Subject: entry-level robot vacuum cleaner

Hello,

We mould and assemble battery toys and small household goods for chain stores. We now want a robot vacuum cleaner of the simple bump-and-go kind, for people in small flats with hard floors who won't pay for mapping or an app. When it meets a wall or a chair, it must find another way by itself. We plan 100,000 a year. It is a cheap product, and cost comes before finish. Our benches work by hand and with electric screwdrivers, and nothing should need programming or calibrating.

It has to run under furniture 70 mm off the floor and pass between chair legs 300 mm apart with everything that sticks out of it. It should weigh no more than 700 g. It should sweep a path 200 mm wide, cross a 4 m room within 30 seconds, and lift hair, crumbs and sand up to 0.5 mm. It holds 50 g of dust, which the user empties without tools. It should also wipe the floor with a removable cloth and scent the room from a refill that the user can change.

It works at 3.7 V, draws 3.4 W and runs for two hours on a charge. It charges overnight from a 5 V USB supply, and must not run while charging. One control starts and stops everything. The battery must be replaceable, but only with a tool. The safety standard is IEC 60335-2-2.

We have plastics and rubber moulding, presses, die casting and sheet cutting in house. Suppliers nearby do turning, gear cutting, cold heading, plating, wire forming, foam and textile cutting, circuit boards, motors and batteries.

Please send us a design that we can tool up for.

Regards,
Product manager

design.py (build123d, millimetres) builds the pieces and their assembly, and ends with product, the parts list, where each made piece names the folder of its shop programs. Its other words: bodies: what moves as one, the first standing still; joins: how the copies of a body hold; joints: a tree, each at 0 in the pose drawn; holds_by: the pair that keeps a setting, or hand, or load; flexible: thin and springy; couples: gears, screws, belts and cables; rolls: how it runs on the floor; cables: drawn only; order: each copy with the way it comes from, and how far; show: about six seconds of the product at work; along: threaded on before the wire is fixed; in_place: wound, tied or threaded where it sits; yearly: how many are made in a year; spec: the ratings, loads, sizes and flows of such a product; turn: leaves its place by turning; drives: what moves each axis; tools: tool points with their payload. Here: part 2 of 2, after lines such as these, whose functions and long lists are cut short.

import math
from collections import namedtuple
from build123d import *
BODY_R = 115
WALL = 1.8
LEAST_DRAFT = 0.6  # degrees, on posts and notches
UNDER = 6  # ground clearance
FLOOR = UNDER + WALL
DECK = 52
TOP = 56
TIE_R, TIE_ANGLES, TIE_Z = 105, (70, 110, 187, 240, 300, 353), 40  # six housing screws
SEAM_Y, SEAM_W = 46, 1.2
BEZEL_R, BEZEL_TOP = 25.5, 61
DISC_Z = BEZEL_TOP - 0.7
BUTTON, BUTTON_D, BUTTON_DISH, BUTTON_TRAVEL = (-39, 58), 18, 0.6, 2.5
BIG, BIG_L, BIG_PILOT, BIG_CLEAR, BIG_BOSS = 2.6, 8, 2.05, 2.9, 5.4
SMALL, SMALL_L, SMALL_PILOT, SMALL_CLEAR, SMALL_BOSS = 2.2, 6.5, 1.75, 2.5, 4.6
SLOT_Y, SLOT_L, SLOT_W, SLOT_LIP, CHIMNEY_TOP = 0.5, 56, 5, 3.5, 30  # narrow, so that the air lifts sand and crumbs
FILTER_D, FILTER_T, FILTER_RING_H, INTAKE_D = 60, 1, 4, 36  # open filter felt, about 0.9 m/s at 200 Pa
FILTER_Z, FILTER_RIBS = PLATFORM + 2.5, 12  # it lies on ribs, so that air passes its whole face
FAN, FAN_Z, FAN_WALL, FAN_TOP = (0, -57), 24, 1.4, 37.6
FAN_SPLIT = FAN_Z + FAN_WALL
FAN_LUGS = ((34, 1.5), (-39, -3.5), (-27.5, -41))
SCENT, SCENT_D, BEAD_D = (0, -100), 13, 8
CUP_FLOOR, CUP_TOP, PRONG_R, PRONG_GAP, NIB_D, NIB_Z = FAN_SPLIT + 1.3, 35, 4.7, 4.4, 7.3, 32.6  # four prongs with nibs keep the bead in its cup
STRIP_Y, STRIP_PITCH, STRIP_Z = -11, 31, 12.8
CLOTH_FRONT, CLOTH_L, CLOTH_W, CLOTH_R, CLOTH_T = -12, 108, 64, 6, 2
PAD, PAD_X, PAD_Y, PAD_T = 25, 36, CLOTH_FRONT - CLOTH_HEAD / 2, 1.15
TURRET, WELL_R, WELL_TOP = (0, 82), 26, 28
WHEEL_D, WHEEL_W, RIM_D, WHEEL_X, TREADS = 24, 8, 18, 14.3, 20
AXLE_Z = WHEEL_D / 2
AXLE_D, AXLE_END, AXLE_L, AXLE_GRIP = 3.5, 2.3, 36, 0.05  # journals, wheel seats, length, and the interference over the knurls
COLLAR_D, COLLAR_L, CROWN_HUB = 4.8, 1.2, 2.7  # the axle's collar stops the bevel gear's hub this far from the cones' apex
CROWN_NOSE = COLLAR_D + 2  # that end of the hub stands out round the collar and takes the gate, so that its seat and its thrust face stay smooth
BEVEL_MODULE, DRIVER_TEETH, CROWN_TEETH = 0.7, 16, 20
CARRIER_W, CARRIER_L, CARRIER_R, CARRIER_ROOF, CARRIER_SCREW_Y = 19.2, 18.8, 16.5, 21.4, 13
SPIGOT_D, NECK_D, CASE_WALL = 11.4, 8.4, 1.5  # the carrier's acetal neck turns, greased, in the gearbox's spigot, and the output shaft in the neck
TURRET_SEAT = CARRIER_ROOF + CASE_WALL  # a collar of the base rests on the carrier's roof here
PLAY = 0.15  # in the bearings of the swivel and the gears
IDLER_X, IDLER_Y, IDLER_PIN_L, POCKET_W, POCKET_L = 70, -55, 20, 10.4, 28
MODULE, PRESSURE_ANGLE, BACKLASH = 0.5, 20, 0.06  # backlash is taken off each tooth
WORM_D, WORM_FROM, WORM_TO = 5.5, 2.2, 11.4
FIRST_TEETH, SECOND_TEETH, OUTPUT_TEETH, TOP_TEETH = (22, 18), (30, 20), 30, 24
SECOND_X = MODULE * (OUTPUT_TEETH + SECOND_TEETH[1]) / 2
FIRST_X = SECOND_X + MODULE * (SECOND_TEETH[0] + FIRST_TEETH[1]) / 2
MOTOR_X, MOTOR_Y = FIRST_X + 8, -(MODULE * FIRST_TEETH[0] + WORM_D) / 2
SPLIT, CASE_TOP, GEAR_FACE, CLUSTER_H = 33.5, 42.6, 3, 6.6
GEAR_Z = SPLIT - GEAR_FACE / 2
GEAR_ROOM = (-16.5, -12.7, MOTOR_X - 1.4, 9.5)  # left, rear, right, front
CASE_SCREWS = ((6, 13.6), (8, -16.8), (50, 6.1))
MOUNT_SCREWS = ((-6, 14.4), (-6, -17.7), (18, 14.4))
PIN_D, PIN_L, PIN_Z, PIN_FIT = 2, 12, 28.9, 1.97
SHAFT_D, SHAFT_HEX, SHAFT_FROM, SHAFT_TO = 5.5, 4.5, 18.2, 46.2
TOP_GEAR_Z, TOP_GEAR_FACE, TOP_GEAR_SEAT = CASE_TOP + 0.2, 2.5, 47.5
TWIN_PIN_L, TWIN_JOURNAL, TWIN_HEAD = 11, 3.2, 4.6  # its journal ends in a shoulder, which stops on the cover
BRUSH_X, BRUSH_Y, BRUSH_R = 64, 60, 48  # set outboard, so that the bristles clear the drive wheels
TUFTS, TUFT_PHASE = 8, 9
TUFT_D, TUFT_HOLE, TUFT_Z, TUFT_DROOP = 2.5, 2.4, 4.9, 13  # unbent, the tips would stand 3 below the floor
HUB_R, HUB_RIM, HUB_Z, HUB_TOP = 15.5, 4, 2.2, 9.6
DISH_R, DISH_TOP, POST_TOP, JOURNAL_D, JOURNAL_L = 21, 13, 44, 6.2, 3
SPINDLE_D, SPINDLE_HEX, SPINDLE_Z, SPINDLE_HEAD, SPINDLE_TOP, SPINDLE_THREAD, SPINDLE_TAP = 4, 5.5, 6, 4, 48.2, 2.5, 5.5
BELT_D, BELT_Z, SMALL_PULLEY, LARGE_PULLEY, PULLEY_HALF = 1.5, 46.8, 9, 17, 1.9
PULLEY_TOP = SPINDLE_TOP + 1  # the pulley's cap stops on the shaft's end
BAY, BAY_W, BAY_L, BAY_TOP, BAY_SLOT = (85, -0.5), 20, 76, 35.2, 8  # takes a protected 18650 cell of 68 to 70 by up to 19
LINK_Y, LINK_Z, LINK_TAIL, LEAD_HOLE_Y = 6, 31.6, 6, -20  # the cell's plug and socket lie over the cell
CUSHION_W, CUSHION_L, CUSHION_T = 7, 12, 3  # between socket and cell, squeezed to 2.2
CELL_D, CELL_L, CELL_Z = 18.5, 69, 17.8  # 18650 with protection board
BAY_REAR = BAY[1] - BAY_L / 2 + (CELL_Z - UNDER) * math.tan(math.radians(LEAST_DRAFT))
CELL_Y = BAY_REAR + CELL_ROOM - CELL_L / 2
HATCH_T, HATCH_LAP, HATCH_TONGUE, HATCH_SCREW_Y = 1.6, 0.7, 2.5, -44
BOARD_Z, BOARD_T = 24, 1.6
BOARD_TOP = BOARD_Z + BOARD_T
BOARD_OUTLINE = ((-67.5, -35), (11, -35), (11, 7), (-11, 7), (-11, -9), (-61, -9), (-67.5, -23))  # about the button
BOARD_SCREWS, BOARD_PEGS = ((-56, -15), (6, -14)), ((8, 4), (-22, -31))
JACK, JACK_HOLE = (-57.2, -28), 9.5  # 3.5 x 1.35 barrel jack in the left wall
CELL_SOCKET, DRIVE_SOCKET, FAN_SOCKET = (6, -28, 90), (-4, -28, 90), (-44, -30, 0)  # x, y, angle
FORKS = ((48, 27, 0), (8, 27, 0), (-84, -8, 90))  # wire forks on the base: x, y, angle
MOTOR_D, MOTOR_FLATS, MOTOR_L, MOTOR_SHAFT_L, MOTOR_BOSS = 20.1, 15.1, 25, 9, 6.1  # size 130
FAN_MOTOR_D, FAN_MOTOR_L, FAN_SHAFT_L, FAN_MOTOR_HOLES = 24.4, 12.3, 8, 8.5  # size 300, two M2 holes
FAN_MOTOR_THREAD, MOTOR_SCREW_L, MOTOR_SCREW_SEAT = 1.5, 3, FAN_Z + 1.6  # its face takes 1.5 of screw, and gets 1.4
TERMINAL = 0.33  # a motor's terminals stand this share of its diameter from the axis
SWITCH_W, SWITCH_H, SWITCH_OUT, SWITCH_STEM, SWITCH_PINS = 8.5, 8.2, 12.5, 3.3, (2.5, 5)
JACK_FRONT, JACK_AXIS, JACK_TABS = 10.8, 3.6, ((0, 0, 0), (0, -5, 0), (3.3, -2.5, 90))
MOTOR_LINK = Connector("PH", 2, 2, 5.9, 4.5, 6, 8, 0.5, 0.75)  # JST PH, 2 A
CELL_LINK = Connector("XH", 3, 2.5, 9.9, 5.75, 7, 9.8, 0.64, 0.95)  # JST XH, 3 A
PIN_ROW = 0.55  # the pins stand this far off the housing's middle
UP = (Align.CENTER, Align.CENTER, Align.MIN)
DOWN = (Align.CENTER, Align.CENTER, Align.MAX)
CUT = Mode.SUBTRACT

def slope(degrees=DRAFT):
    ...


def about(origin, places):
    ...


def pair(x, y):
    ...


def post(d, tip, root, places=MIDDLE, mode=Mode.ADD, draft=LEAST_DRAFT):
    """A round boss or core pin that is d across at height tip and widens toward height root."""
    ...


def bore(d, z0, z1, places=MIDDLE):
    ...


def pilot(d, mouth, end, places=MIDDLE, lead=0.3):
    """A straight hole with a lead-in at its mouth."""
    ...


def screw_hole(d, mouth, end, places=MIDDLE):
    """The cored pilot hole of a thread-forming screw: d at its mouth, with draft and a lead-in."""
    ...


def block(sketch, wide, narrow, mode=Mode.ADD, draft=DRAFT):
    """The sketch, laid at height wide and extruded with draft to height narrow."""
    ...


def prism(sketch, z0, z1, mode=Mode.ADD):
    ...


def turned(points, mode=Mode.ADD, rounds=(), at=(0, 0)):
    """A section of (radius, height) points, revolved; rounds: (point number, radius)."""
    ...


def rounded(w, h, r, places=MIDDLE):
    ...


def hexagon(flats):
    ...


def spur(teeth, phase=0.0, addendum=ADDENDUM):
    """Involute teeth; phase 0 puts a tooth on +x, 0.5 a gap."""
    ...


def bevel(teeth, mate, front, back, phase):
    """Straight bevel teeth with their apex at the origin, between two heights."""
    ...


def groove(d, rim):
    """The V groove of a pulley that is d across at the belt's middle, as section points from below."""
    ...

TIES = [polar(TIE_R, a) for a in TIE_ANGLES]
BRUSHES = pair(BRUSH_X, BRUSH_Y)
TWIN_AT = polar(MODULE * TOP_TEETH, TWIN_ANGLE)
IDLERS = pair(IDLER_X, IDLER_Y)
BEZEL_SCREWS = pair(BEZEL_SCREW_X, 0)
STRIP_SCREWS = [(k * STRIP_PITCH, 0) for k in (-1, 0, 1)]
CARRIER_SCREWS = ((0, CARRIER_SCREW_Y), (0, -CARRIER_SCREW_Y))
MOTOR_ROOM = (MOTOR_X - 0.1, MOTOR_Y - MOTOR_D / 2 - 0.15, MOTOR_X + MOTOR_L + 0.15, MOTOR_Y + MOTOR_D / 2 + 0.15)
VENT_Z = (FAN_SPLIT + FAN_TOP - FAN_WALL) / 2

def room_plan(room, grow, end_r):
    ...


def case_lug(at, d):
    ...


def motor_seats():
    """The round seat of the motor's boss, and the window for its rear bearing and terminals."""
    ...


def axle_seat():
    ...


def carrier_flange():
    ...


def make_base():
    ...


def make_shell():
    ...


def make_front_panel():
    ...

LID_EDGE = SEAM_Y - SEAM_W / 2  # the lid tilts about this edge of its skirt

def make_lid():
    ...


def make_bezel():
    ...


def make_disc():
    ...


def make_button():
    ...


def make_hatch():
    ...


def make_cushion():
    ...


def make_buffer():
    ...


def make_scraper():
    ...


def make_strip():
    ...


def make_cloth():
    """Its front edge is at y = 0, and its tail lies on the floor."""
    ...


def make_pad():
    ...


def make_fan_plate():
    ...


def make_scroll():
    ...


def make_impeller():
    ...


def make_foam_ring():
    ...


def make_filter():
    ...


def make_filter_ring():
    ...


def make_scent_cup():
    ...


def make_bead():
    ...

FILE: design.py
# ---------------------------------------------------------------- gearbox
GEAR_PINS = ((FIRST_X, 0), (SECOND_X, 0))


def make_gear_case():
    with BuildPart() as case:
        floor, cradle = WELL_TOP + CASE_WALL, SPLIT - MOTOR_FLATS / 2
        block(room_plan(GEAR_ROOM, CASE_WALL, 9), SPLIT, WELL_TOP)
        block(room_plan(MOTOR_ROOM, CASE_WALL, 0.4), SPLIT, cradle - CASE_WALL)
        for at in CASE_SCREWS:
            block(case_lug(at, SMALL_BOSS + 0.4), SPLIT, WELL_TOP)
        for at in MOUNT_SCREWS:
            prism(case_lug(at, SMALL_BOSS + 1), SPLIT - WALL, SPLIT)
        block(room_plan(GEAR_ROOM, 0, 9), SPLIT, floor, CUT)
        block(room_plan(MOTOR_ROOM, 0, 0.4), SPLIT, cradle, CUT, LEAST_DRAFT)
        add(motor_seats(), mode=CUT)
        mouth = TURRET_SEAT + 0.2
        post(SPIGOT_D, mouth, WELL_TOP, draft=0.5)
        post(SPIGOT_D, GEAR_Z - 0.2, floor)
        post(SMALL_BOSS, GEAR_Z - 0.2, floor, GEAR_PINS)
        post(NECK_D + PLAY, GEAR_Z - 0.2, mouth, mode=CUT, draft=0.5)  # the swivel's bearing
        post(NECK_D + PLAY, mouth + 0.35, mouth, mode=CUT, draft=45)
        pilot(PIN_FIT, GEAR_Z - 0.2, PIN_Z, GEAR_PINS)
        screw_hole(SMALL_PILOT, SPLIT, WELL_TOP, CASE_SCREWS)
        bore(SMALL_CLEAR, SPLIT - WALL, SPLIT, MOUNT_SCREWS)
    return case.part


def make_gear_cover():
    with BuildPart() as cover:
        roof, thrust = SPLIT + MOTOR_FLATS / 2, GEAR_Z + CLUSTER_H + 0.2
        block(room_plan(GEAR_ROOM, CASE_WALL, 9), SPLIT, CASE_TOP)
        block(room_plan(MOTOR_ROOM, CASE_WALL, 0.4), SPLIT, CASE_TOP)
        for at in CASE_SCREWS:
            prism(case_lug(at, SMALL_BOSS + 0.4), SPLIT, SPLIT + WALL)
        block(room_plan(GEAR_ROOM, 0, 9), SPLIT, roof, CUT)
        block(room_plan(MOTOR_ROOM, 0, 0.4), SPLIT, roof, CUT, LEAST_DRAFT)
        add(motor_seats(), mode=CUT)
        post(SHAFT_D + 3, thrust, roof)
        post(SMALL_BOSS, thrust, roof, GEAR_PINS)
        post(SMALL_BOSS, TOP_GEAR_SEAT - TWIN_PIN_L - 0.5, roof, [TWIN_AT])
        pilot(SHAFT_D + PLAY + 0.05, thrust, CASE_TOP)
        pilot(PIN_D + 0.05, thrust, PIN_Z + PIN_L + 0.3, GEAR_PINS)
        pilot(PIN_FIT, CASE_TOP, TOP_GEAR_SEAT - TWIN_PIN_L - 0.5, [TWIN_AT])
        bore(SMALL_CLEAR, SPLIT, SPLIT + WALL, CASE_SCREWS)
    return cover.part


def make_worm():
    with BuildPart() as worm:
        lead, pitch = math.pi * MODULE, WORM_D / 2
        tip, root = pitch + MODULE, pitch - 1.25 * MODULE
        half = lambda r: lead / 4 + 1.3 * BACKLASH + (r - pitch) * slope(PRESSURE_ANGLE)  # wide enough for the wheel's straight teeth
        post(2 * tip, WORM_FROM, WORM_TO, draft=0)
        with BuildPart(mode=Mode.PRIVATE) as turn:
            with BuildLine() as helix:
                Helix(lead, lead, pitch)
            with BuildSketch(Plane.XZ):
                Polygon((root, -half(root)), (tip + 0.1, -half(tip + 0.1)), (tip + 0.1, half(tip + 0.1)), (root, half(root)), align=None)
            sweep(path=helix.wire(), is_frenet=True)
        for k in range(-4, 3):
            add(turn.part.moved(Location((0, 0, MOTOR_X - FIRST_X + k * lead))), mode=CUT)
        pilot(PIN_FIT, WORM_FROM, MOTOR_SHAFT_L, lead=0.2)  # blind: the shaft's end stops in it
    return worm.part


def make_first_gear():
    with BuildPart() as gear:
        prism(spur(FIRST_TEETH[0], 0.5, addendum=1), 0, GEAR_FACE)
        prism(spur(FIRST_TEETH[1]), GEAR_FACE, CLUSTER_H)
        pilot(PIN_D + PLAY, 0, CLUSTER_H)
    return gear.part


def make_second_gear():
    with BuildPart() as gear:
        wheel = GEAR_FACE + 0.4
        prism(spur(SECOND_TEETH[1]), 0, wheel)
        prism(spur(SECOND_TEETH[0], 0.5), wheel, CLUSTER_H)
        turned([(2.6, CLUSTER_H), (2.8, CLUSTER_H - 1.4), (5.2, CLUSTER_H - 1.4), (5.4, CLUSTER_H)], CUT)
        pilot(PIN_D + PLAY, 0, CLUSTER_H)
    return gear.part


def make_output_gear():
    with BuildPart() as gear:
        prism(spur(OUTPUT_TEETH, 0.5), GEAR_Z, GEAR_Z + GEAR_FACE)
        post(SHAFT_D + 1.2, GEAR_Z + CLUSTER_H, GEAR_Z + GEAR_FACE)
        post(SHAFT_D - 0.1, CARRIER_ROOF - 0.2, GEAR_Z, draft=0.5)
        post(SHAFT_D, TOP_GEAR_Z, GEAR_Z + CLUSTER_H, draft=0.5)
        prism(hexagon(SHAFT_HEX), SHAFT_FROM, CARRIER_ROOF - 0.2)
        block(hexagon(SHAFT_HEX), TOP_GEAR_Z, SHAFT_TO, draft=0.5)
        screw_hole(SMALL_PILOT, SHAFT_FROM, (SHAFT_FROM + SHAFT_TO) / 2)
        screw_hole(SMALL_PILOT, SHAFT_TO, (SHAFT_FROM + SHAFT_TO) / 2)
    return gear.part


def top_gear_blank(phase):
    rim, top = SMALL_PULLEY / 2 + 0.6, BELT_Z + PULLEY_HALF
    prism(spur(TOP_TEETH, phase), TOP_GEAR_Z, TOP_GEAR_Z + TOP_GEAR_FACE)
    turned([(0, TOP_GEAR_Z + TOP_GEAR_FACE), (rim, TOP_GEAR_Z + TOP_GEAR_FACE), *groove(SMALL_PULLEY, rim), (rim, top), (0, top)])
    bore(TWIN_HEAD + 0.4, TOP_GEAR_SEAT, top)


def make_top_gear():
    with BuildPart() as gear:
        top_gear_blank(0)
        block(hexagon(SHAFT_HEX + 0.1), TOP_GEAR_Z, SHAFT_TO, CUT, 0.5)
        bore(SMALL_CLEAR, SHAFT_TO, TOP_GEAR_SEAT)
    return gear.part


def make_twin_gear():
    with BuildPart() as gear:
        top_gear_blank(0.5)
        turned([(2.8, TOP_GEAR_Z), (4.2, TOP_GEAR_Z), (4.1, TOP_GEAR_Z + 1.5), (2.9, TOP_GEAR_Z + 1.5)], CUT)
        pilot(TWIN_JOURNAL + PLAY, TOP_GEAR_SEAT, TOP_GEAR_Z)
    return gear.part


TWIN_PIN_Z = TOP_GEAR_SEAT + 0.1
TWIN_PIN = [(0, -TWIN_PIN_L), (PIN_D / 2 - 0.2, -TWIN_PIN_L), (PIN_D / 2, 0.4 - TWIN_PIN_L), (PIN_D / 2, CASE_TOP - TWIN_PIN_Z), (TWIN_JOURNAL / 2, CASE_TOP - TWIN_PIN_Z),
            (TWIN_JOURNAL / 2, 0), (TWIN_HEAD / 2, 0), (TWIN_HEAD / 2, 0.6), (TWIN_HEAD / 2 - 0.3, 0.9), (0, 0.9)]


def make_twin_pin():
    with BuildPart() as pin:
        turned(TWIN_PIN)
    return pin.part


# ---------------------------------------------------------------- turret and wheels
NECK_TOP = GEAR_Z - 0.4


def make_carrier():
    with BuildPart() as carrier:
        prism(carrier_flange(), AXLE_Z, AXLE_Z + CASE_WALL)
        block(rounded(CARRIER_W, CARRIER_L, 2), AXLE_Z, TURRET_SEAT)
        post(SMALL_BOSS, AXLE_Z + 7.5, AXLE_Z, CARRIER_SCREWS)
        block(rounded(1.3, 2 * CARRIER_SCREW_Y - 2.6, 0), AXLE_Z, AXLE_Z + 6.5)  # ribs that tie the bosses to the walls
        post(NECK_D, NECK_TOP, TURRET_SEAT, draft=0.5)
        chamfer(carrier.edges().group_by(Axis.Z)[-1], 0.3)
        block(rounded(CARRIER_W - 2 * CASE_WALL, CARRIER_L - 2 * CASE_WALL, 0.6), AXLE_Z, CARRIER_ROOF, CUT, LEAST_DRAFT)
        post(SHAFT_D - 0.1 + PLAY, CARRIER_ROOF, NECK_TOP, mode=CUT, draft=0.5)  # guides the output shaft, so both bevel gears run in this piece
        post(SHAFT_D - 0.1 + PLAY, NECK_TOP - 0.4, NECK_TOP, mode=CUT, draft=45)
        screw_hole(SMALL_PILOT, AXLE_Z, AXLE_Z + 6.3, CARRIER_SCREWS)
        add(axle_seat(), mode=CUT)
    return carrier.part


def make_carrier_cover():
    with BuildPart() as cover:
        prism(carrier_flange(), AXLE_Z - WALL, AXLE_Z)
        for shrink, mode in ((0, Mode.ADD), (CASE_WALL, CUT)):  # trough under the crown gear
            with BuildPart(mode=mode):
                with Locations((0, 0, AXLE_Z)):
                    Cylinder(CARRIER_L / 2 - shrink, CARRIER_W + 2, rotation=(0, 90, 0))
                block(rounded(CARRIER_W - 2 * shrink, 3 * CARRIER_L, 0), AXLE_Z, 0, Mode.INTERSECT, LEAST_DRAFT)
        bore(SMALL_CLEAR, AXLE_Z - WALL, AXLE_Z, CARRIER_SCREWS)
        add(axle_seat(), mode=CUT)
    return cover.part


DRIVER_FRONT, CROWN_FRONT, CROWN_BACK = 5, 4, CARRIER_W / 2 - CASE_WALL - 0.3  # from the cones' apex


def make_driver_gear():
    with BuildPart() as gear:
        back = CARRIER_ROOF - 0.5 - AXLE_Z  # touches the roof only when the robot is lifted
        bevel(DRIVER_TEETH, CROWN_TEETH, DRIVER_FRONT, back, 0)
        prism(hexagon(SHAFT_HEX + 0.1), SHAFT_FROM - AXLE_Z, back, CUT)
        bore(SMALL_CLEAR, DRIVER_FRONT, back)
    return gear.part


def make_crown_gear():
    with BuildPart() as gear:
        hub, thrust = AXLE_D / 2 + 1.2, CROWN_BACK + 0.2
        bevel(CROWN_TEETH, DRIVER_TEETH, CROWN_FRONT, CROWN_BACK, 0.5)
        post(CROWN_NOSE, CROWN_HUB, CROWN_FRONT)
        post(2 * hub + 1, thrust, CROWN_BACK)  # bears the teeth's thrust on the carrier's wall
        turned([(hub, thrust), (hub + 0.1, CROWN_BACK - 2), (4.4, CROWN_BACK - 2), (5.6, CROWN_BACK), (5.6, thrust)], CUT)
        pilot(AXLE_D - AXLE_GRIP, CROWN_HUB, thrust)
    return gear.part


WHEEL_HUB = WHEEL_W + 1
SHOULDER = WHEEL_X - WHEEL_HUB / 2  # the wheels are pressed on up to here
WHEEL_SEAT = [(AXLE_D / 2, SHOULDER), (AXLE_END / 2, SHOULDER), (AXLE_END / 2, AXLE_L / 2 - 0.4), (AXLE_END / 2 - 0.25, AXLE_L / 2), (0, AXLE_L / 2)]
COLLAR = [(AXLE_D / 2, CROWN_HUB - COLLAR_L), (COLLAR_D / 2, CROWN_HUB - COLLAR_L), (COLLAR_D / 2, CROWN_HUB), (AXLE_D / 2, CROWN_HUB)]
AXLE = [(r, -z) for r, z in WHEEL_SEAT[::-1]] + COLLAR + WHEEL_SEAT


def make_axle():
    with BuildPart() as axle:
        turned(AXLE)
    return axle.part


def make_wheel():
    """Pressed on the knurled drive axle, and free on the idlers' thinner pins."""
    with BuildPart() as wheel:
        r, w = RIM_D / 2, WHEEL_W / 2
        half = [(r + 0.05, 0), (r, w - 0.3), (r - 0.3, w), (r - 1.3, w), (r - 1.45, 0.7), (2.7, 0.7), (2.55, WHEEL_HUB / 2), (0, WHEEL_HUB / 2)]
        turned(half + [(x, -z) for x, z in half[:0:-1]])
        for side in (1, -1):
            pilot(AXLE_END - AXLE_GRIP, side * WHEEL_HUB / 2, 0)
    return wheel.part


def make_tyre():
    with BuildPart() as tyre:
        r, w, seat = WHEEL_D / 2, WHEEL_W / 2, RIM_D / 2 - 0.25  # stretched over the rim
        with BuildSketch(Plane.XZ):
            with BuildLine():
                Polyline((r - 0.7, w), (seat, w), (seat - 0.05, 0), (seat, -w), (r - 0.7, -w))
                ThreePointArc((r - 0.7, -w), (r, 0), (r - 0.7, w))
            make_face()
        revolve(axis=Axis.Z)
        with BuildSketch(mode=Mode.PRIVATE) as treads:
            with PolarLocations(r + 0.2, TREADS, 180 / TREADS):
                Rectangle(2, 1)
        prism(treads.sketch, -w, w, CUT)
    return tyre.part


# ---------------------------------------------------------------- brushes
def make_spindle():
    with BuildPart() as spindle:
        prism(hexagon(SPINDLE_HEX), SPINDLE_Z, SPINDLE_Z + SPINDLE_HEAD)
        r = SPINDLE_D / 2
        turned([(0, SPINDLE_Z + SPINDLE_HEAD), (r, SPINDLE_Z + SPINDLE_HEAD), (r, SPINDLE_TOP - 0.5), (r - 0.3, SPINDLE_TOP), (0, SPINDLE_TOP)])
        bore(SPINDLE_THREAD, SPINDLE_Z, SPINDLE_Z + SPINDLE_TAP)
        turned([(0, SPINDLE_Z), (1.025, SPINDLE_Z), (1.025, SPINDLE_Z + SPINDLE_TAP + 1.5), (0, SPINDLE_Z + SPINDLE_TAP + 2.1)], CUT)
    return spindle.part


def make_pulley():
    with BuildPart() as pulley:
        rim, low, high, foot = LARGE_PULLEY / 2 + 1, BELT_Z - PULLEY_HALF, BELT_Z + PULLEY_HALF, POST_TOP + 0.2
        journal, end = JOURNAL_D / 2, POST_TOP - JOURNAL_L + 0.2
        turned([(0, end), (journal - 0.3, end), (journal, end + 0.3), (journal, foot), (4.2, foot), (4.3, BELT_Z - 0.6), (rim - 3.1, BELT_Z - 0.6), (rim - 3, low), (rim, low), *groove(LARGE_PULLEY, rim),
                (rim, high), (rim - 3, high), (rim - 3.1, BELT_Z + 0.6), (3.6, BELT_Z + 0.6), (3.5, PULLEY_TOP), (0, PULLEY_TOP)])
        for angle in (0, 90):
            prism(rounded(2 * rim - 5, 1, 0).rotate(Axis.Z, angle), BELT_Z, high)
        pilot(SPINDLE_D - 0.06, end, SPINDLE_TOP)
    return pulley.part


TUFT_PLACES = [Rotation(0, 0, k * 360 / TUFTS) * Location((HUB_R, 0, TUFT_Z), (0, TUFT_DROOP, 0)) for k in range(TUFTS)]


def hub_blank():
    with BuildPart(mode=Mode.PRIVATE) as hub:
        inner, floor, seat = HUB_R - HUB_RIM, HUB_Z + 1.5, SPINDLE_Z - 1.5
        turned([(0, seat), (2.8, seat), (2.9, HUB_Z), (HUB_R - 0.1, HUB_Z), (HUB_R + 0.02, TUFT_Z + 2.8), (inner + 0.1, TUFT_Z + 2.8), (inner, floor),
                (4.7, floor), (4.55, HUB_TOP), (0, HUB_TOP)], rounds=((3, 1),))
        block(hexagon(SPINDLE_HEX + 0.2), HUB_TOP, SPINDLE_Z, CUT, LEAST_DRAFT)
        bore(SPINDLE_THREAD + 0.3, seat, SPINDLE_Z)
    return hub.part


def make_hub():
    with BuildPart() as hub:
        add(hub_blank())
        with Locations(*TUFT_PLACES), Locations((-HUB_RIM / 2, 0, 0)):
            Cylinder(TUFT_HOLE / 2, HUB_RIM + 1.4, rotation=(0, 90, 0), mode=CUT)
    return hub.part


def make_tuft():
    """A bundle of nylon filament: melted to a knob behind the hub's rim, fanned out, and bent up by the floor."""
    with BuildPart() as tuft:
        half, apex, root = 0.75, 8, HUB_RIM + 0.35
        lie = math.atan2(TUFT_Z - half, BRUSH_R - HUB_R)
        length = (TUFT_Z - half) / math.sin(lie)
        with BuildSketch(Plane.YZ.offset(-root)):
            Circle(TUFT_D / 2)
        extrude(amount=root + 0.6)
        with BuildSketch(Plane.YZ.offset(-root)):
            Circle(TUFT_D / 2 + 0.45)
        extrude(amount=-0.8)
        for count, rise in ((8, half), (7, -half)):
            with BuildSketch(Plane.XY.rotated((0, math.degrees(lie) - TUFT_DROOP, 0))):
                with Locations((-apex, 0)):
                    with PolarLocations(apex + 0.3, count, -0.9 * (count - 1), 1.8 * (count - 1), endpoint=True):
                        Rectangle(length - 0.3, 0.85, align=(Align.MIN, Align.CENTER))
            extrude(amount=rise)
    return tuft.part


def make_belt(span):
    with BuildPart() as belt:
        r1, r2 = SMALL_PULLEY / 2, LARGE_PULLEY / 2
        a = math.asin((r1 - r2) / span)
        first, second = (r1 * math.sin(a), r1 * math.cos(a)), (span + r2 * math.sin(a), r2 * math.cos(a))
        with BuildLine() as middle:
            Line(first, second)
            ThreePointArc(second, (span + r2, 0), (second[0], -second[1]))
            Line((second[0], -second[1]), (first[0], -first[1]))
            ThreePointArc((first[0], -first[1]), (-r1, 0), first)
        with BuildSketch(Plane(origin=(*first, 0), z_dir=(math.cos(a), -math.sin(a), 0))):
            Circle(BELT_D / 2)
        sweep(path=middle.wire())
    return belt.part


# ---------------------------------------------------------------- electrics
def pins(link):
    return [((k - (link.poles - 1) / 2) * link.pitch, 0) for k in range(link.poles)]


SOCKETS = ((CELL_SOCKET, CELL_LINK), (DRIVE_SOCKET, MOTOR_LINK), (FAN_SOCKET, MOTOR_LINK))
JACK_PLACE = Location(JACK, -90)


def make_board():
    with BuildPart() as board:
        with BuildSketch() as plan:
            Polygon(*BOARD_OUTLINE, align=None)
            fillet(plan.vertices(), 1.5)
            with Locations(*BOARD_SCREWS):
                Circle(SMALL_CLEAR / 2, mode=CUT)
            with GridLocations(*SWITCH_PINS, 3, 2):
                Circle(0.45, mode=CUT)
            for (x, y, angle), link in SOCKETS:
                with Locations(Location((x, y), angle)), Locations(*pins(link)):
                    Circle(link.hole / 2, mode=CUT)
            with Locations(*[JACK_PLACE * Location((x, y), angle) for x, y, angle in JACK_TABS]):
                SlotOverall(2, 0.8, mode=CUT)
        extrude(amount=BOARD_T)
    return board.part


def make_motor(d, flats, length, cap, boss_h, tabs, holes=()):
    with BuildPart() as motor:
        for shrink, z0, z1 in ((0, cap - length, 0), (1, -length, cap - length)):
            with BuildSketch(Plane.XY.offset(z0)):
                Circle((d - shrink) / 2)
                if flats:
                    Rectangle(d + 1, flats - shrink, mode=Mode.INTERSECT)
            extrude(amount=z1 - z0)
        fillet(motor.faces().sort_by(Axis.Z)[-1].edges(), 0.9)
        post(MOTOR_BOSS, 0, boss_h, draft=0)
        bore(PIN_D + 0.04, -boss_h - 1, boss_h)
        post(MOTOR_BOSS, -length, -length - tabs / 2, draft=0)
        prism(rounded(0.4, d * 0.1, 0, pair(d * TERMINAL, 0)), -length - tabs, -length)
        if holes:
            bore(2, -FAN_MOTOR_THREAD - 0.5, 0, holes)
    return motor.part


def make_motor_shaft(length, boss_h):
    with BuildPart() as shaft:
        post(PIN_D, -boss_h - 0.9, length, draft=0)
        chamfer(shaft.edges().group_by(Axis.Z)[-1], 0.2)
    return shaft.part


def make_cell():
    with BuildPart() as cell:
        Cylinder(CELL_D / 2, CELL_L)
        fillet(cell.edges().filter_by(GeomType.CIRCLE), 1)
    return cell.part

def make_switch():
    with BuildPart() as body:
        Box(SWITCH_W, SWITCH_W, SWITCH_H, align=UP)
        chamfer(body.faces().sort_by(Axis.Z)[-1].edges(), 0.3)
        prism(rounded(SWITCH_STEM + 0.2, SWITCH_STEM + 0.2, 0), SWITCH_H - 1.5, SWITCH_H, CUT)
        prism(rounded(SWITCH_STEM + 1.2, SWITCH_STEM + 1.2, 0), SWITCH_H - 1.8 - BUTTON_TRAVEL, SWITCH_H - 0.7, CUT)
        with GridLocations(*SWITCH_PINS, 3, 2):
            Box(0.6, 0.3, 3.5, align=DOWN)
    return body.part


def make_switch_stem():
    with BuildPart() as stem:
        prism(rounded(SWITCH_STEM + 1, SWITCH_STEM + 1, 0), SWITCH_H - 1.75, SWITCH_H - 0.75)
        prism(rounded(SWITCH_STEM, SWITCH_STEM, 0), SWITCH_H - 0.75, SWITCH_OUT)
        chamfer(stem.faces().sort_by(Axis.Z)[-1].edges(), 0.3)
    return stem.part


def make_jack():
    with BuildPart() as jack:
        prism(rounded(6.4, 2.5, 0, [(0, 1.25 - JACK_FRONT)]), 0, 6.5)
        prism(rounded(6.4, 11.5, 0, [(0, 5.75 - JACK_FRONT)]), 0, JACK_AXIS)
        with Locations(Location((0, -JACK_FRONT, JACK_AXIS), (-90, 0, 0))):
            Cylinder(2.6, 11.5, align=UP)
            Cylinder(1.95, 8.5, align=UP, mode=CUT)
            with Locations((0, 0, 1)):
                Cylinder(0.65, 8, align=UP)
        with Locations(*[Location((x, y), angle) for x, y, angle in JACK_TABS]):
            Box(1.6, 0.3, 6)
    return jack.part


def make_socket(link, tail=0):
    """A header for a board or, with a tail for its crimps, a socket on leads."""
    with BuildPart() as socket:
        prism(rounded(link.length, link.width, 0, [(0, -PIN_ROW)]), -tail, link.height)
        prism(rounded(link.length - 1, link.width - 1, 0, [(0, -PIN_ROW)]), 1.5, link.height, CUT)
        prism(rounded(1.2, 1, 0, [(0, link.width / 2 - PIN_ROW - 0.2)]), 2, link.height, CUT)  # keyway
        prism(rounded(link.pin, link.pin, 0, pins(link)), -3.4, link.height - 1)
    return socket.part


def make_plug(link):
    with BuildPart() as plug:
        width = link.width - 0.96
        prism(rounded(link.length - 1, width, 0, [(0, -PIN_ROW)]), 1.5, link.top)
        prism(rounded(link.length, width, 0, [(0, -PIN_ROW)]), link.top - 1, link.top)
        prism(rounded(1, 0.5, 0, [(0, link.width / 2 - PIN_ROW - 0.25)]), 2.5, link.top)  # key
        prism(rounded(link.pin, link.pin, 0, pins(link)), 1.5, link.height - 1, CUT)
    return plug.part


# ---------------------------------------------------------------- standard parts
def make_screw(d, length, head, height, point=0.0):
    with BuildPart() as screw:
        tip = [(0.1 * d, -length), (d / 2, point - length)] if point else [(d / 2, -length)]
        turned([(0, -length), *tip, (d / 2, 0), (head / 2, 0), (head / 2, 0.55 * height), (head / 3, height), (0, height)])
        for angle in (0, 90):
            prism(rounded(0.55 * head, 0.2 * d, 0).rotate(Axis.Z, angle), 0.35 * height, height, CUT)
    return screw.part


def make_dowel(length):
    with BuildPart() as pin:
        Cylinder(PIN_D / 2, length, align=UP)
        chamfer(pin.edges().filter_by(GeomType.CIRCLE), 0.2)
    return pin.part


# ---------------------------------------------------------------- places
def at(place, z=0, angle=0):
    return Location((*place[:2], z), (0, 0, angle))


def below(place, z):
    """A screw that is driven upward."""
    return Location((*place, z), (180, 0, 0))


def across(place):
    """A piece's axis along +x, at axle height."""
    return Plane((*place, AXLE_Z), x_dir=(0, 0, 1), z_dir=(1, 0, 0)).location


def belt_run(start, end):
    run = Vector(end) - Vector(start)
    return at(start, BELT_Z, math.degrees(math.atan2(run.Y, run.X))), run.length


def on_board(socket):
    return at(about(BUTTON, [socket])[0], BOARD_TOP, socket[2])


FIRST, SECOND, TWIN, MOTOR = about(TURRET, [*GEAR_PINS, TWIN_AT, (MOTOR_X, MOTOR_Y)])
MOTOR_PLACE = Plane((*MOTOR, SPLIT), x_dir=(0, 1, 0), z_dir=(-1, 0, 0)).location
LINK = Location((BAY[0], LINK_Y, LINK_Z), (-90, 0, 0))
WHEELS = about(TURRET, pair(WHEEL_X, 0)) + list(IDLERS)
BRUSH_PLACES = (at(BRUSHES[0], 0, TUFT_PHASE), at(BRUSHES[1], 0, 180 - TUFT_PHASE))
RIGHT_BELT, LEFT_BELT = belt_run(TURRET, BRUSHES[0]), belt_run(TWIN, BRUSHES[1])

if __name__ == "__main__":
    big, small = make_screw(BIG, BIG_L, 4.9, 2.1, 2), make_screw(SMALL, SMALL_L, 4.2, 1.8, 1.7)
    wheel, tyre, tuft, hub, spindle, pulley, pad = make_wheel(), make_tyre(), make_tuft(), make_hub(), make_spindle(), make_pulley(), make_pad()
    gear_pin, idler_pin, socket, plug = make_dowel(PIN_L), make_dowel(IDLER_PIN_L), make_socket(MOTOR_LINK), make_plug(MOTOR_LINK)
    motor_screw, brush_screw, cell_plug = make_screw(2, MOTOR_SCREW_L, 4, 1.6), make_screw(SPINDLE_THREAD, 6, 5, 2.1), make_plug(CELL_LINK)
    assembly = Compound(children=[
        Location() * make_base(),  # Base-1
        Location() * make_shell(),  # Upper shell-1
        Location() * make_front_panel(),  # Front panel-1
        Location() * make_lid(),  # Dust lid-1
        at((0, SEAM_Y)) * make_bezel(),  # Bezel-1
        at((0, SEAM_Y), DISC_Z) * make_disc(),  # Silver disc-1
        at(BUTTON) * make_button(),  # Button-1
        *[below(p, TIE_Z - WALL) * big for p in TIES],  # Housing screw
        *[at(p, TOP - WALL + 1.6) * big for p in about((0, SEAM_Y), BEZEL_SCREWS)],  # Bezel screw
        at(TURRET) * make_gear_case(),  # Gear case-1
        at(TURRET) * make_gear_cover(),  # Gear cover-1
        MOTOR_PLACE * make_motor(MOTOR_D, MOTOR_FLATS, MOTOR_L, 5, 1.6, 3),  # Drive motor-1
        MOTOR_PLACE * make_motor_shaft(MOTOR_SHAFT_L, 1.6),  # Drive motor shaft-1
        MOTOR_PLACE * make_worm(),  # Worm-1
        at(FIRST, GEAR_Z) * make_first_gear(),  # Worm wheel-1
        at(SECOND, GEAR_Z) * make_second_gear(),  # Cluster gear-1
        at(TURRET) * make_output_gear(),  # Output gear-1
        *[at(p, PIN_Z) * gear_pin for p in (FIRST, SECOND)],  # Gear pin
        *[at(p, SPLIT + WALL) * small for p in about(TURRET, CASE_SCREWS)],  # Case screw
        *[at(p, SPLIT) * small for p in about(TURRET, MOUNT_SCREWS)],  # Mount screw
        at(TURRET) * make_top_gear(),  # Top gear-1
        at(TWIN) * make_twin_gear(),  # Twin gear-1
        at(TWIN, TWIN_PIN_Z) * make_twin_pin(),  # Twin pin-1
        at(TURRET, TOP_GEAR_SEAT) * small,  # Shaft screw-1
        below(TURRET, AXLE_Z + DRIVER_FRONT) * small,  # Shaft screw-2
        at(TURRET) * make_carrier(),  # Carrier-1
        at(TURRET) * make_carrier_cover(),  # Carrier cover-1
        *[below(p, AXLE_Z - WALL) * small for p in about(TURRET, CARRIER_SCREWS)],  # Carrier screw
        at(TURRET, AXLE_Z) * make_driver_gear(),  # Driving bevel gear-1
        across(TURRET) * make_crown_gear(),  # Axle bevel gear-1
        across(TURRET) * make_axle(),  # Drive axle-1
        *[across(p) * wheel for p in WHEELS],  # Wheel
        *[across(p) * tyre for p in WHEELS],  # Tyre
        *[across((x - IDLER_PIN_L / 2, y)) * idler_pin for x, y in IDLERS],  # Idler pin
        *[place * spindle for place in BRUSH_PLACES],  # Brush shaft
        *[place * pulley for place in BRUSH_PLACES],  # Brush pulley
        *[place * hub for place in BRUSH_PLACES],  # Brush hub
        *[place * hole * tuft for place in BRUSH_PLACES for hole in TUFT_PLACES],  # Tuft
        *[below(p, SPINDLE_Z - 1.5) * brush_screw for p in BRUSHES],  # Brush screw
        RIGHT_BELT[0] * make_belt(RIGHT_BELT[1]),  # Right belt-1
        LEFT_BELT[0] * make_belt(LEFT_BELT[1]),  # Left belt-1
        at(FAN) * make_fan_plate(),  # Fan plate-1
        at(FAN) * make_scroll(),  # Fan scroll-1
        at(FAN) * make_impeller(),  # Impeller-1
        at(FAN, FAN_Z) * make_motor(FAN_MOTOR_D, 0, FAN_MOTOR_L, 2.5, 1.2, 2.5, pair(FAN_MOTOR_HOLES, 0)),  # Fan motor-1
        at(FAN, FAN_Z) * make_motor_shaft(FAN_SHAFT_L, 1.2),  # Fan motor shaft-1
        *[at(p, MOTOR_SCREW_SEAT) * motor_screw for p in about(FAN, pair(FAN_MOTOR_HOLES, 0))],  # Fan motor screw
        *[at(p, FAN_SPLIT + FAN_WALL) * big for p in about(FAN, FAN_LUGS)],  # Fan screw
        at(FAN, FAN_TOP) * make_foam_ring(),  # Foam ring-1
        at(FAN, FILTER_Z) * make_filter(),  # Filter-1
        at(FAN, FILTER_Z + 0.85 * FILTER_T) * make_filter_ring(),  # Filter ring-1
        at(SCENT) * make_scent_cup(),  # Scent cup-1
        at(SCENT, CUP_FLOOR + BEAD_D / 2) * make_bead(),  # Scent bead-1
        at((0, STRIP_Y)) * make_scraper(),  # Scraper-1
        at((0, STRIP_Y)) * make_strip(),  # Scraper strip-1
        *[at(p, STRIP_Z + CASE_WALL) * small for p in about((0, STRIP_Y), STRIP_SCREWS)],  # Strip screw
        *[at(p, UNDER - PAD_T) * pad for p in pair(PAD_X, PAD_Y)],  # Hook pad
        *[at(p, UNDER - 2 * PAD_T) * pad for p in pair(PAD_X, PAD_Y)],  # Loop pad
        at((0, CLOTH_FRONT)) * make_cloth(),  # Wiping cloth-1
        Location((BAY[0], CELL_Y, CELL_Z), (-90, 0, 0)) * make_cell(),  # Cell-1
        Location((BAY[0], BAY_REAR, CELL_Z), (-90 - LEAST_DRAFT, 0, 0)) * make_buffer(),  # Cell buffer-1
        at(BAY) * make_hatch(),  # Cell hatch-1
        below((BAY[0], BAY[1] + HATCH_SCREW_Y), UNDER) * small,  # Hatch screw-1
        at(BUTTON, BOARD_Z) * make_board(),  # Board-1
        *[at(p, BOARD_TOP) * small for p in about(BUTTON, BOARD_SCREWS)],  # Board screw
        at(BUTTON, BOARD_TOP) * make_switch(),  # Switch-1
        at(BUTTON, BOARD_TOP) * make_switch_stem(),  # Switch stem-1
        at(BUTTON, BOARD_TOP) * JACK_PLACE * make_jack(),  # Charging jack-1
        on_board(CELL_SOCKET) * make_socket(CELL_LINK),  # Cell socket-1
        LINK * make_socket(CELL_LINK, LINK_TAIL),  # Bay socket-1
        at((BAY[0], LINK_Y), LINK_Z - CELL_LINK.width / 2 + PIN_ROW - CUSHION_T) * make_cushion(),  # Cell cushion-1
        *[place * cell_plug for place in (on_board(CELL_SOCKET), LINK)],  # Cell plug
        *[on_board(s) * socket for s in (DRIVE_SOCKET, FAN_SOCKET)],  # Motor socket
        *[on_board(s) * plug for s in (DRIVE_SOCKET, FAN_SOCKET)],  # Motor plug
    ])


# ---------------------------------------------------------------- product
def copies(name, count, first=1):
    return [f"{name}-{k}" for k in range(first, first + count)]


def made(folder, material, finish, **more):
    return {"folder": folder, "material": material, "finish": finish, **more}


def hinge(name, place, z, axis=(0, 0, 1), on="chassis"):
    return {"name": name, "type": "hinge", "on": on, "moves": name, "at": [*place, z], "axis": list(axis)}


def put(names, way=(0, 0, 1), travel=40):
    return {"put": names if isinstance(names, list) else [names], "from": list(way), "travel": travel}


BLACK, GREY, WHITE = "#232325 plastic", "#48484a plastic", "white plastic"
BELOW, LEFT, RIGHT, AHEAD, BEHIND = (0, 0, -1), (-1, 0, 0), (1, 0, 0), (0, 1, 0), (0, -1, 0)
DRIVE_MOTOR = "small brushed DC motor 130, 3.7 V, 13000 rpm, with knurled shaft end"
FAN_MOTOR = "small brushed DC motor 300, 3.7 V, 11000 rpm, 0.45 A at 1 mN m, with knurled shaft end"
SWITCH = "PCB latching push switch 8.5 x 8.5, self-locking"
FASTENER = "hook-and-loop tape 25 x 25, hook half self-adhesive"
BIG_SCREW, SMALL_SCREW = {"bought": f"TAPPING {BIG}x{BIG_L}"}, {"bought": f"TAPPING {SMALL}x{SMALL_L}"}

# The drive motor gives 0.7 mN m at 10,500 rpm and 3.7 mN m at stall; the worm passes 45 %, each further mesh 90 %.
# Output shaft and swivel: 55:1, 190 rpm, 14 mN m (74 at stall); travel, cloth and brushes take about 9.
# At a wall the turret turns at 14 mN m, of which its greased bearing takes 6; the tyres would spin only at 19.
# Axle: 69:1, 153 rpm or 0.19 m/s, 16 mN m (83 at stall); the tyres slip at 22. Brushes: 101 rpm; their belts slip at about 10 mN m.
# Fan: 9,000 rpm moves about 1.3 litres a second at 250 Pa, of which the clean filter's 20 cm2 take 145. The air rises in the slot at 4.7 to 5.3 m/s.
GEAR_RATIO = FIRST_TEETH[0] * SECOND_TEETH[0] / FIRST_TEETH[1] * OUTPUT_TEETH / SECOND_TEETH[1]
BEVEL_RATIO = CROWN_TEETH / DRIVER_TEETH


def brush(k):
    return [f"Brush shaft-{k}", f"Brush pulley-{k}", f"Brush hub-{k}", f"Brush screw-{k}", *copies("Tuft", TUFTS, 1 + (k - 1) * TUFTS)]


def wheel_group(k):
    return {"group": f"wheel {k}", "steps": [{"put": [f"Wheel-{k}"]}, put(f"Tyre-{k}", RIGHT, 15)]}


def brush_group(k):
    ways = [(BRUSH_PLACES[k - 1] * hole).x_axis.direction for hole in TUFT_PLACES]
    return {"group": f"brush {k}", "steps": [{"put": [f"Brush hub-{k}"]}, *[put(name, way, 10) for name, way in zip(brush(k)[4:], ways)]]}


AWG_22, AWG_26 = 1.3, 1.1  # over the insulation: the cell's leads, and the motors'


def lead(d, colour, *points):
    """(place, direction) pairs along its way over the base."""
    return {"d": d, "finish": f"{colour} plastic", "through": [["chassis", [round(v, 2) for v in place], list(way)] for place, way in points]}


def pole(socket, link, k):
    return tuple((on_board(socket) * Location((*pins(link)[k], link.top))).position), BELOW


def cell_lead(colour, k):
    x = BAY[0] - pins(CELL_LINK)[k][0]
    return lead(AWG_22, colour, ((x, CELL_Y + CELL_L / 2, CELL_Z), AHEAD), ((x, CELL_Y + CELL_L / 2 + 5.5, (CELL_Z + LINK_Z) / 2), (0, 0, 1)),
                ((x, CELL_Y + CELL_L / 2 - 1, LINK_Z), BEHIND), ((x, LINK_Y + CELL_LINK.top, LINK_Z), BEHIND))


def bay_lead(colour, k):
    """Its bow over the bay is the slack for drawing the socket out of the hatch."""
    side, x, (end, _) = 1.4 * (k - 1), BAY[0] - pins(CELL_LINK)[k][0], pole(CELL_SOCKET, CELL_LINK, k)
    return lead(AWG_22, colour, ((x, LINK_Y - LINK_TAIL, LINK_Z), BEHIND), ((x, LEAD_HOLE_Y + 6, LINK_Z), BEHIND), ((x, LEAD_HOLE_Y, BAY_TOP + 3), (0, 0, 1)),
                ((x, LEAD_HOLE_Y + 9, 45), AHEAD), ((x, 18, 43), (0, 1, -0.2)), ((68, 29 - side, 37), (-1, 0, -1)),
                *[((u, v - side, FLOOR + 2), LEFT) for u, v, _ in FORKS[:2]],
                ((-19, end[1], 24), (-0.3, 0, 1)), ((-27, end[1], 41), LEFT), pole(CELL_SOCKET, CELL_LINK, k))


def drive_lead(colour, k):
    side, (end, _) = 0.7 * (2 * k - 1), pole(DRIVE_SOCKET, MOTOR_LINK, k)
    terminal = (MOTOR[0] + MOTOR_L + 3, MOTOR[1] + (2 * k - 1) * MOTOR_D * TERMINAL, SPLIT)
    return lead(AWG_26, colour, (terminal, RIGHT), ((75 + side, 61, 27), (0, -1, -0.3)), ((64 + side, 37, 21), (-0.6, -0.7, -0.3)),
                *[((x, y - side, FLOOR + 4.5), LEFT) for x, y, _ in FORKS[:2]],
                ((-16, end[1], 28), (-0.3, 0, 1)), ((-33, end[1], 45), LEFT), pole(DRIVE_SOCKET, MOTOR_LINK, k))


def fan_lead(colour, k):
    side, (end, _) = 0.7 * (2 * k - 1), pole(FAN_SOCKET, MOTOR_LINK, k)
    terminal = (FAN[0] + (2 * k - 1) * FAN_MOTOR_D * TERMINAL, FAN[1] + 1.2, FAN_Z - FAN_MOTOR_L - 1.6)
    return lead(AWG_26, colour, (terminal, AHEAD), ((-20, -44 + side, FLOOR + 2.3), LEFT), ((-68, -39.5 + side, 27), LEFT),
                ((FORKS[2][0] + side, FORKS[2][1], FLOOR + 3), AHEAD), ((end[0], 15, 27), (0, 0.3, 1)), ((end[0], 22.5, 39), AHEAD), pole(FAN_SOCKET, MOTOR_LINK, k))


product = {
    "name": "Robot vacuum cleaner, bump-and-go, 230 mm",
    "yearly": 100000,
    "pieces": {
        "Base": made("base", "ABS", BLACK),
        "Upper shell": made("shell", "ABS", BLACK),
        "Front panel": made("front_panel", "ABS", GREY),
        "Dust lid": made("lid", "ABS", GREY),
        "Bezel": made("bezel", "ABS", GREY),
        "Silver disc": made("disc", "aluminium 5052-H32", "aluminium"),
        "Button": made("button", "ABS", GREY),
        "Gear case": made("gear_case", "ABS", BLACK),
        "Gear cover": made("gear_cover", "ABS", BLACK),
        "Worm": made("worm", "acetal (POM)", WHITE),
        "Worm wheel": made("first_gear", "PA6", WHITE),
        "Cluster gear": made("second_gear", "acetal (POM)", WHITE),
        "Output gear": made("output_gear", "PA6", WHITE),
        "Top gear": made("top_gear", "acetal (POM)", WHITE),
        "Twin gear": made("twin_gear", "PA6", WHITE),
        "Twin pin": made("twin_pin", "cold-heading steel C10C", "nickel"),
        "Carrier": made("carrier", "acetal (POM)", BLACK),
        "Carrier cover": made("carrier_cover", "acetal (POM)", BLACK),
        "Driving bevel gear": made("driver_gear", "acetal (POM)", WHITE),
        "Axle bevel gear": made("crown_gear", "PA6", WHITE),
        "Drive axle": made("axle", "cold-heading steel C10C", "nickel"),
        "Wheel": made("wheel", "PP", BLACK),
        "Tyre": made("tyre", "TPE", "black rubber"),
        "Brush shaft": made("spindle", "cold-heading steel C10C", "nickel",
                            threads=[{"male": False, "d": SPINDLE_THREAD, "pitch": 0.45, "from": [0, 0, SPINDLE_Z], "to": [0, 0, SPINDLE_Z + SPINDLE_TAP]}]),
        "Brush pulley": made("pulley", "acetal (POM)", BLACK),
        "Brush hub": made("hub", "PP", BLACK),
        "Fan plate": made("fan_plate", "ABS", BLACK),
        "Fan scroll": made("scroll", "ABS", BLACK),
        "Impeller": made("impeller", "ABS", BLACK),
        "Foam ring": made("foam_ring", "foam", "dark grey foam"),
        "Filter": made("filter", "felt", "light grey felt"),
        "Filter ring": made("filter_ring", "TPE", "black rubber"),
        "Scent cup": made("scent_cup", "PP", BLACK),
        "Scraper": made("scraper", "TPE", "light grey rubber"),
        "Scraper strip": made("strip", "ABS", BLACK),
        "Wiping cloth": made("cloth", "felt", "white felt"),
        "Cell hatch": made("hatch", "ABS", BLACK),
        "Cell cushion": made("cushion", "foam", "dark grey foam"),
        "Cell buffer": made("buffer", "foam", "dark grey foam"),
        "Board": made("board", "FR4", "green"),
        "Drive motor": {"bought": DRIVE_MOTOR, "material": "steel", "finish": "zinc steel", "grams": 16.6},
        "Drive motor shaft": {"bought": DRIVE_MOTOR, "material": "steel", "finish": "steel", "grams": 0.27},
        "Fan motor": {"bought": FAN_MOTOR, "material": "steel", "finish": "zinc steel", "grams": 21.6,
                      "threads": [{"male": False, "d": 2, "pitch": 0.4, "from": [x, y, 0], "to": [x, y, -FAN_MOTOR_THREAD]} for x, y in pair(FAN_MOTOR_HOLES, 0)]},
        "Fan motor shaft": {"bought": FAN_MOTOR, "material": "steel", "finish": "steel", "grams": 0.24},
        "Right belt": {"bought": "round drive belt 1.5 mm, endless, 165 long", "material": "nitrile rubber", "finish": "white rubber", "grams": 0.36, "flexible": True},
        "Left belt": {"bought": "round drive belt 1.5 mm, endless, 145 long", "material": "nitrile rubber", "finish": "white rubber", "grams": 0.32, "flexible": True},
        "Tuft": {"bought": "nylon brush filament 0.2 mm, bundle of 110, 39 long", "material": "PA6", "finish": "black plastic", "grams": 0.15, "flexible": True},  # its knob is melted after fitting
        "Cell": {"bought": "18650 lithium-ion cell 3.7 V 2000 mAh with protection board, NTC thermistor and leads", "material": "steel", "finish": "blue plastic", "grams": 43},
        "Switch": {"bought": SWITCH, "material": "pa66", "finish": "black plastic", "grams": 0.97},
        "Switch stem": {"bought": SWITCH, "material": "pom", "finish": WHITE, "grams": 0.13},
        "Charging jack": {"bought": "DC barrel socket 3.5 x 1.35 with break contact, for boards, 12 V 2 A", "material": "pbt", "finish": "black plastic", "grams": 0.57},
        "Cell socket": {"bought": "JST XH header B3B-XH-A, 3 poles, 3 A", "material": "pa66", "finish": WHITE, "grams": 0.35},
        "Bay socket": {"bought": "wire-to-wire socket for XH 2.5 plugs, 3 poles, 3 A", "material": "pa66", "finish": WHITE, "grams": 0.6},
        "Cell plug": {"bought": "JST XH plug XHP-3 with crimp contacts, 3 A", "material": "pa66", "finish": WHITE, "grams": 0.35},
        "Motor socket": {"bought": "JST PH header B2B-PH-K, 2 poles, 2 A", "material": "pa66", "finish": WHITE, "grams": 0.15},
        "Motor plug": {"bought": "JST PH plug PHR-2 with crimp contacts, 2 A", "material": "pa66", "finish": WHITE, "grams": 0.15},
        "Scent bead": {"bought": "porous ceramic scent bead 8 mm", "material": "ceramic", "finish": "pink ceramic", "grams": 0.4},
        "Hook pad": {"bought": FASTENER, "material": "nylon fabric", "finish": "white fabric", "grams": 0.25},
        "Loop pad": {"bought": FASTENER, "material": "nylon fabric", "finish": "white fabric", "grams": 0.2},
        "Gear pin": {"bought": f"ISO2338 {PIN_D}x{PIN_L}"},
        "Idler pin": {"bought": f"ISO2338 {PIN_D}x{IDLER_PIN_L}"},
        "Fan motor screw": {"bought": f"ISO7045 M2x{MOTOR_SCREW_L}"},  # bought with a locking patch on the thread
        "Brush screw": {"bought": "ISO7045 M2.5x6"},  # bought with a locking patch; the hexagon carries the torque
        **{f"{name} screw": BIG_SCREW for name in ("Housing", "Bezel", "Fan")},
        **{f"{name} screw": SMALL_SCREW for name in ("Case", "Mount", "Shaft", "Carrier", "Strip", "Hatch", "Board")},
    },
    "bodies": {
        "chassis": ["Base-1"],
        "swivel": ["Carrier-1", "Carrier cover-1", *copies("Carrier screw", 2)],
        "axle": ["Drive axle-1", "Axle bevel gear-1", *copies("Wheel", 2), *copies("Tyre", 2)],
        "output": ["Output gear-1", "Driving bevel gear-1", "Top gear-1", *copies("Shaft screw", 2)],
        "cluster": ["Cluster gear-1"],
        "worm wheel": ["Worm wheel-1"],
        "rotor": ["Drive motor shaft-1", "Worm-1"],
        "twin": ["Twin gear-1"],
        "right brush": brush(1),
        "left brush": brush(2),
        "right idler": ["Wheel-3", "Tyre-3"],
        "left idler": ["Wheel-4", "Tyre-4"],
        "fan": ["Fan motor shaft-1", "Impeller-1"],
        "button": ["Button-1", "Switch stem-1"],
    },
    "joins": [
        ["Front panel-1", "Upper shell-1", "snap"], ["Dust lid-1", "Upper shell-1", "snap"], ["Silver disc-1", "Bezel-1", "glue"],
        ["Button-1", "Switch stem-1", "press"], ["Worm-1", "Drive motor shaft-1", "press"], ["Impeller-1", "Fan motor shaft-1", "press"],
        ["Twin pin-1", "Gear cover-1", "press"], *[[pin, "Gear case-1", "press"] for pin in copies("Gear pin", 2)],
        *[[name, "Drive axle-1", "press"] for name in ("Axle bevel gear-1", "Wheel-1", "Wheel-2")],
        *[[f"Tyre-{k}", f"Wheel-{k}", "press"] for k in (1, 2, 3, 4)],
        *[[pin, "Base-1", "snap"] for pin in copies("Idler pin", 2)],
        *[[f"Brush pulley-{k}", f"Brush shaft-{k}", "press"] for k in (1, 2)],
        *[[name, f"Brush hub-{k}", "stake"] for k in (1, 2) for name in brush(k)[4:]],
        ["Foam ring-1", "Fan scroll-1", "glue"], ["Cell cushion-1", "Bay socket-1", "glue"], ["Cell buffer-1", "Base-1", "glue"],
        ["Filter ring-1", "Upper shell-1", "press"], ["Scent cup-1", "Base-1", "snap"], ["Scent bead-1", "Scent cup-1", "snap"],
        *[[f"Hook pad-{k}", "Base-1", "glue"] for k in (1, 2)], *[[f"Loop pad-{k}", "Wiping cloth-1", "sew"] for k in (1, 2)],
        *[[name, "Board-1", "solder"] for name in ("Switch-1", "Charging jack-1", "Cell socket-1", *copies("Motor socket", 2))],
        ["Cell plug-1", "Cell socket-1", "press"], ["Cell plug-2", "Bay socket-1", "press"], *[[f"Motor plug-{k}", f"Motor socket-{k}", "press"] for k in (1, 2)],
    ],
    "joints": [
        hinge("swivel", TURRET, AXLE_Z),
        hinge("axle", TURRET, AXLE_Z, LEFT, on="swivel"),
        hinge("output", TURRET, SPLIT),
        hinge("cluster", SECOND, SPLIT),
        hinge("worm wheel", FIRST, SPLIT),
        hinge("rotor", MOTOR, SPLIT, LEFT),
        hinge("twin", TWIN, BELT_Z),
        hinge("right brush", BRUSHES[0], BELT_Z),
        hinge("left brush", BRUSHES[1], BELT_Z),
        hinge("right idler", IDLERS[0], AXLE_Z, LEFT),
        hinge("left idler", IDLERS[1], AXLE_Z, LEFT),
        hinge("fan", FAN, FAN_Z),
        {"name": "button", "type": "slide", "on": "chassis", "moves": "button", "at": [*BUTTON, TOP], "axis": list(BELOW), "range": [0, BUTTON_TRAVEL],
         "holds_by": ["Switch stem-1", "Switch-1"]},
    ],
    "couples": [
        {"follows": "worm wheel", "drive": "rotor", "ratio": 1 / FIRST_TEETH[0], "between": ["Worm wheel-1", "Worm-1"]},
        {"follows": "cluster", "drive": "worm wheel", "ratio": -FIRST_TEETH[1] / SECOND_TEETH[0], "between": ["Cluster gear-1", "Worm wheel-1"]},
        {"follows": "output", "drive": "cluster", "ratio": -SECOND_TEETH[1] / OUTPUT_TEETH, "between": ["Output gear-1", "Cluster gear-1"]},
        # The bevel pair is a differential: the axle follows the output shaft less the swivel, so held wheels turn the swivel. Here it follows the shaft alone
        {"follows": "axle", "drive": "output", "ratio": 1 / BEVEL_RATIO, "between": ["Axle bevel gear-1", "Driving bevel gear-1"]},
        {"follows": "twin", "drive": "output", "ratio": -1, "between": ["Twin gear-1", "Top gear-1"]},
        {"follows": "right brush", "drive": "output", "between": ["Brush pulley-1", "Top gear-1"], "belt": "Right belt-1"},
        {"follows": "left brush", "drive": "twin", "between": ["Brush pulley-2", "Twin gear-1"], "belt": "Left belt-1"},
    ],
    "drives": [  # the rotor drives wheels, swivel and both brushes; ratings are at the motors' shafts
        {"joint": "rotor", "by": ["Drive motor-1", "Drive motor shaft-1"], "rated": 0.0007, "peak": 0.0037, "speed": 10500 * 6},
        {"joint": "fan", "by": ["Fan motor-1", "Fan motor shaft-1"], "rated": 0.001, "peak": 0.005, "speed": 9000 * 6},
    ],
    "rolls": {"along": [0, 1, 0], "wheels": [["axle", "Tyre-1"], ["right idler", "Tyre-3"], ["left idler", "Tyre-4"]], "driven_by": "axle"},  # it goes where the swivel points
    "tools": [{"on": "Base-1", "at": [0, SLOT_Y, SLOT_LIP], "payload_kg": 0.05}],  # the suction slot, and a load of dust
    # Charge rail: 5 V, 0.5 A from a USB lead at the jack J1 to the charger U1; the resettable fuse F3 and the clamp diode D4 shut out a wrong or reversed adapter.
    # Cell rail: 3.7 V, 0.8 A at work and 2.7 A for a moment at start, by the cell's red, black and white (thermistor) leads of 22 AWG, through two 3 A plugs, to BT1.
    # Motor rails: the cell rail behind Q1 (4 A) and the resettable fuses F1 (drive; holds 0.5 A, trips by 1 A) and F2 (fan; holds 0.75 A).
    # The button's switch SW1 and the jack's break contact carry only Q1's gate current; either of them stops both motors.
    # Drive motor: 0.35 A at work, 0.45 rated, 1.2 to 1.4 when jammed, red and black leads from J3. Fan motor: 0.45 A, red and black leads from J4. No brake, encoder or sensor.
    "cables": [
        *[run(colour, k) for run in (cell_lead, bay_lead) for k, colour in enumerate(("red", "black", "white"))],
        *[run(colour, k) for run in (drive_lead, fan_lead) for k, colour in enumerate(("red", "black"))],
    ],
    "order": [
        {"put": ["Base-1"]},
        {"group": "gearbox", "steps": [
            {"put": ["Gear case-1"]},
            put(copies("Gear pin", 2), travel=15),
            {"group": "drive motor", "steps": [{"put": ["Drive motor-1", "Drive motor shaft-1"]}, put("Worm-1", LEFT, 15)]},
            put("@drive motor", travel=25), put("Output gear-1"), put("Worm wheel-1", travel=15), put("Cluster gear-1", travel=15),
            put("Gear cover-1", travel=25), put(copies("Case screw", 3), travel=15)]},
        put("@gearbox"), put(copies("Mount screw", 3), travel=25),
        put("Top gear-1", travel=10), put("Shaft screw-1", travel=10), put("Twin gear-1", travel=15), put("Twin pin-1", travel=15),
        put("Carrier-1", BELOW), put("Driving bevel gear-1", BELOW), put("Shaft screw-2", BELOW),
        *[wheel_group(k) for k in (1, 2, 3, 4)],
        {"group": "drive axle", "steps": [{"put": ["Drive axle-1"]}, put("Axle bevel gear-1", RIGHT, 25), put("@wheel 1", RIGHT, 15), put("@wheel 2", LEFT, 15)]},
        put("@drive axle", BELOW), put("Carrier cover-1", BELOW), put(copies("Carrier screw", 2), BELOW),
        put(copies("Brush shaft", 2), BELOW, 50), put(copies("Brush pulley", 2), travel=15),
        *[step for k in (1, 2) for step in (
            {"group": f"idler {k}", "steps": [{"put": [f"Idler pin-{k}"]}, put(f"@wheel {k + 2}", RIGHT, 20)]}, put(f"@idler {k}", BELOW))],
        put("Scraper-1"), put("Scraper strip-1"), put(copies("Strip screw", 3)),
        {"group": "fan", "steps": [
            {"put": ["Fan plate-1"]}, put(["Fan motor-1", "Fan motor shaft-1"], BELOW, 15), put(copies("Fan motor screw", 2), travel=10),
            put("Impeller-1", travel=15)]},
        put("@fan"), put("Fan scroll-1"), put(copies("Fan screw", 3)), put("Foam ring-1", travel=15),
        {"group": "board", "steps": [
            {"put": ["Board-1"]}, put(["Switch-1", "Switch stem-1"], travel=10), put(["Charging jack-1", "Cell socket-1", *copies("Motor socket", 2)], travel=10)]},
        put("@board"), put(copies("Board screw", 2)),
        {"put": ["Right belt-1"], "in_place": "wound"}, {"put": ["Left belt-1"], "in_place": "wound"},  # stretched over their pulleys
        {"group": "cell link", "steps": [{"put": ["Bay socket-1"]}, put("Cell plug-2", AHEAD, 12), put("Cell cushion-1", BELOW, 10)]}, put("@cell link", BELOW),
        {"put": ["Cell buffer-1"], "path": [[0, 5, 0], [0, 0, -30]]}, put("Cell-1", BELOW),
        {"put": ["Cell hatch-1"], "turn": {"at": [BAY[0], BAY[1] + BAY_L / 2 + HATCH_LAP, FLOOR], "axis": list(RIGHT), "angle": 7}, "path": [[0, -HATCH_TONGUE - 0.1, -0.1], [0, 0, -25]]},
        put("Hatch screw-1", BELOW),
        put(["Cell plug-1", *copies("Motor plug", 2)], travel=20),
        put("Upper shell-1", travel=60), put(copies("Housing screw", 6), BELOW, 50),
        put("Button-1", travel=25), put("Front panel-1", travel=25), put("Bezel-1", travel=15), put(copies("Bezel screw", 2), travel=15), put("Silver disc-1", travel=10),
        put("Filter-1", travel=25), put("Filter ring-1", travel=25),
        {"put": ["Dust lid-1"], "turn": {"at": [0, LID_EDGE, DECK], "axis": list(LEFT), "angle": 8}, "path": [[0, -4, 0], [0, 0, 30]]},
        *[step for k in (1, 2) for step in (brush_group(k), put(f"@brush {k}", BELOW, 20))], put(copies("Brush screw", 2), BELOW, 15),
        {"group": "scent", "steps": [{"put": ["Scent cup-1"]}, put("Scent bead-1", travel=15)]}, put("@scent", BELOW),
        put(copies("Hook pad", 2), BELOW, 10),
        {"group": "cloth", "steps": [{"put": ["Wiping cloth-1"]}, put(copies("Loop pad", 2), travel=10)]}, put("@cloth", BELOW, 10),
    ],
    "show": [
        {"move": {"button": BUTTON_TRAVEL}, "seconds": 0.5},
        {"move": {"button": 1.5}, "light": True, "seconds": 0.3},
        {"move": {"rotor": round(5 * 360 * GEAR_RATIO), "fan": 7200}, "seconds": 2.5, "steady": True},
        {"move": {"swivel": 360, "rotor": round(6 * 360 * GEAR_RATIO), "fan": 10800}, "seconds": 1.2, "steady": True},
        {"move": {"rotor": round(10 * 360 * GEAR_RATIO), "fan": 16200}, "seconds": 2, "steady": True},
    ],
    "spec": {"size": [None, None, BEZEL_TOP], "grams": 580, "volts": 3.7, "watts": 3.4, "run_hours": 2,
             "flows": [{"of": "air", "in": [0, SLOT_Y, UNDER], "out": [0, 1 - BODY_R, VENT_Z]}]},
}
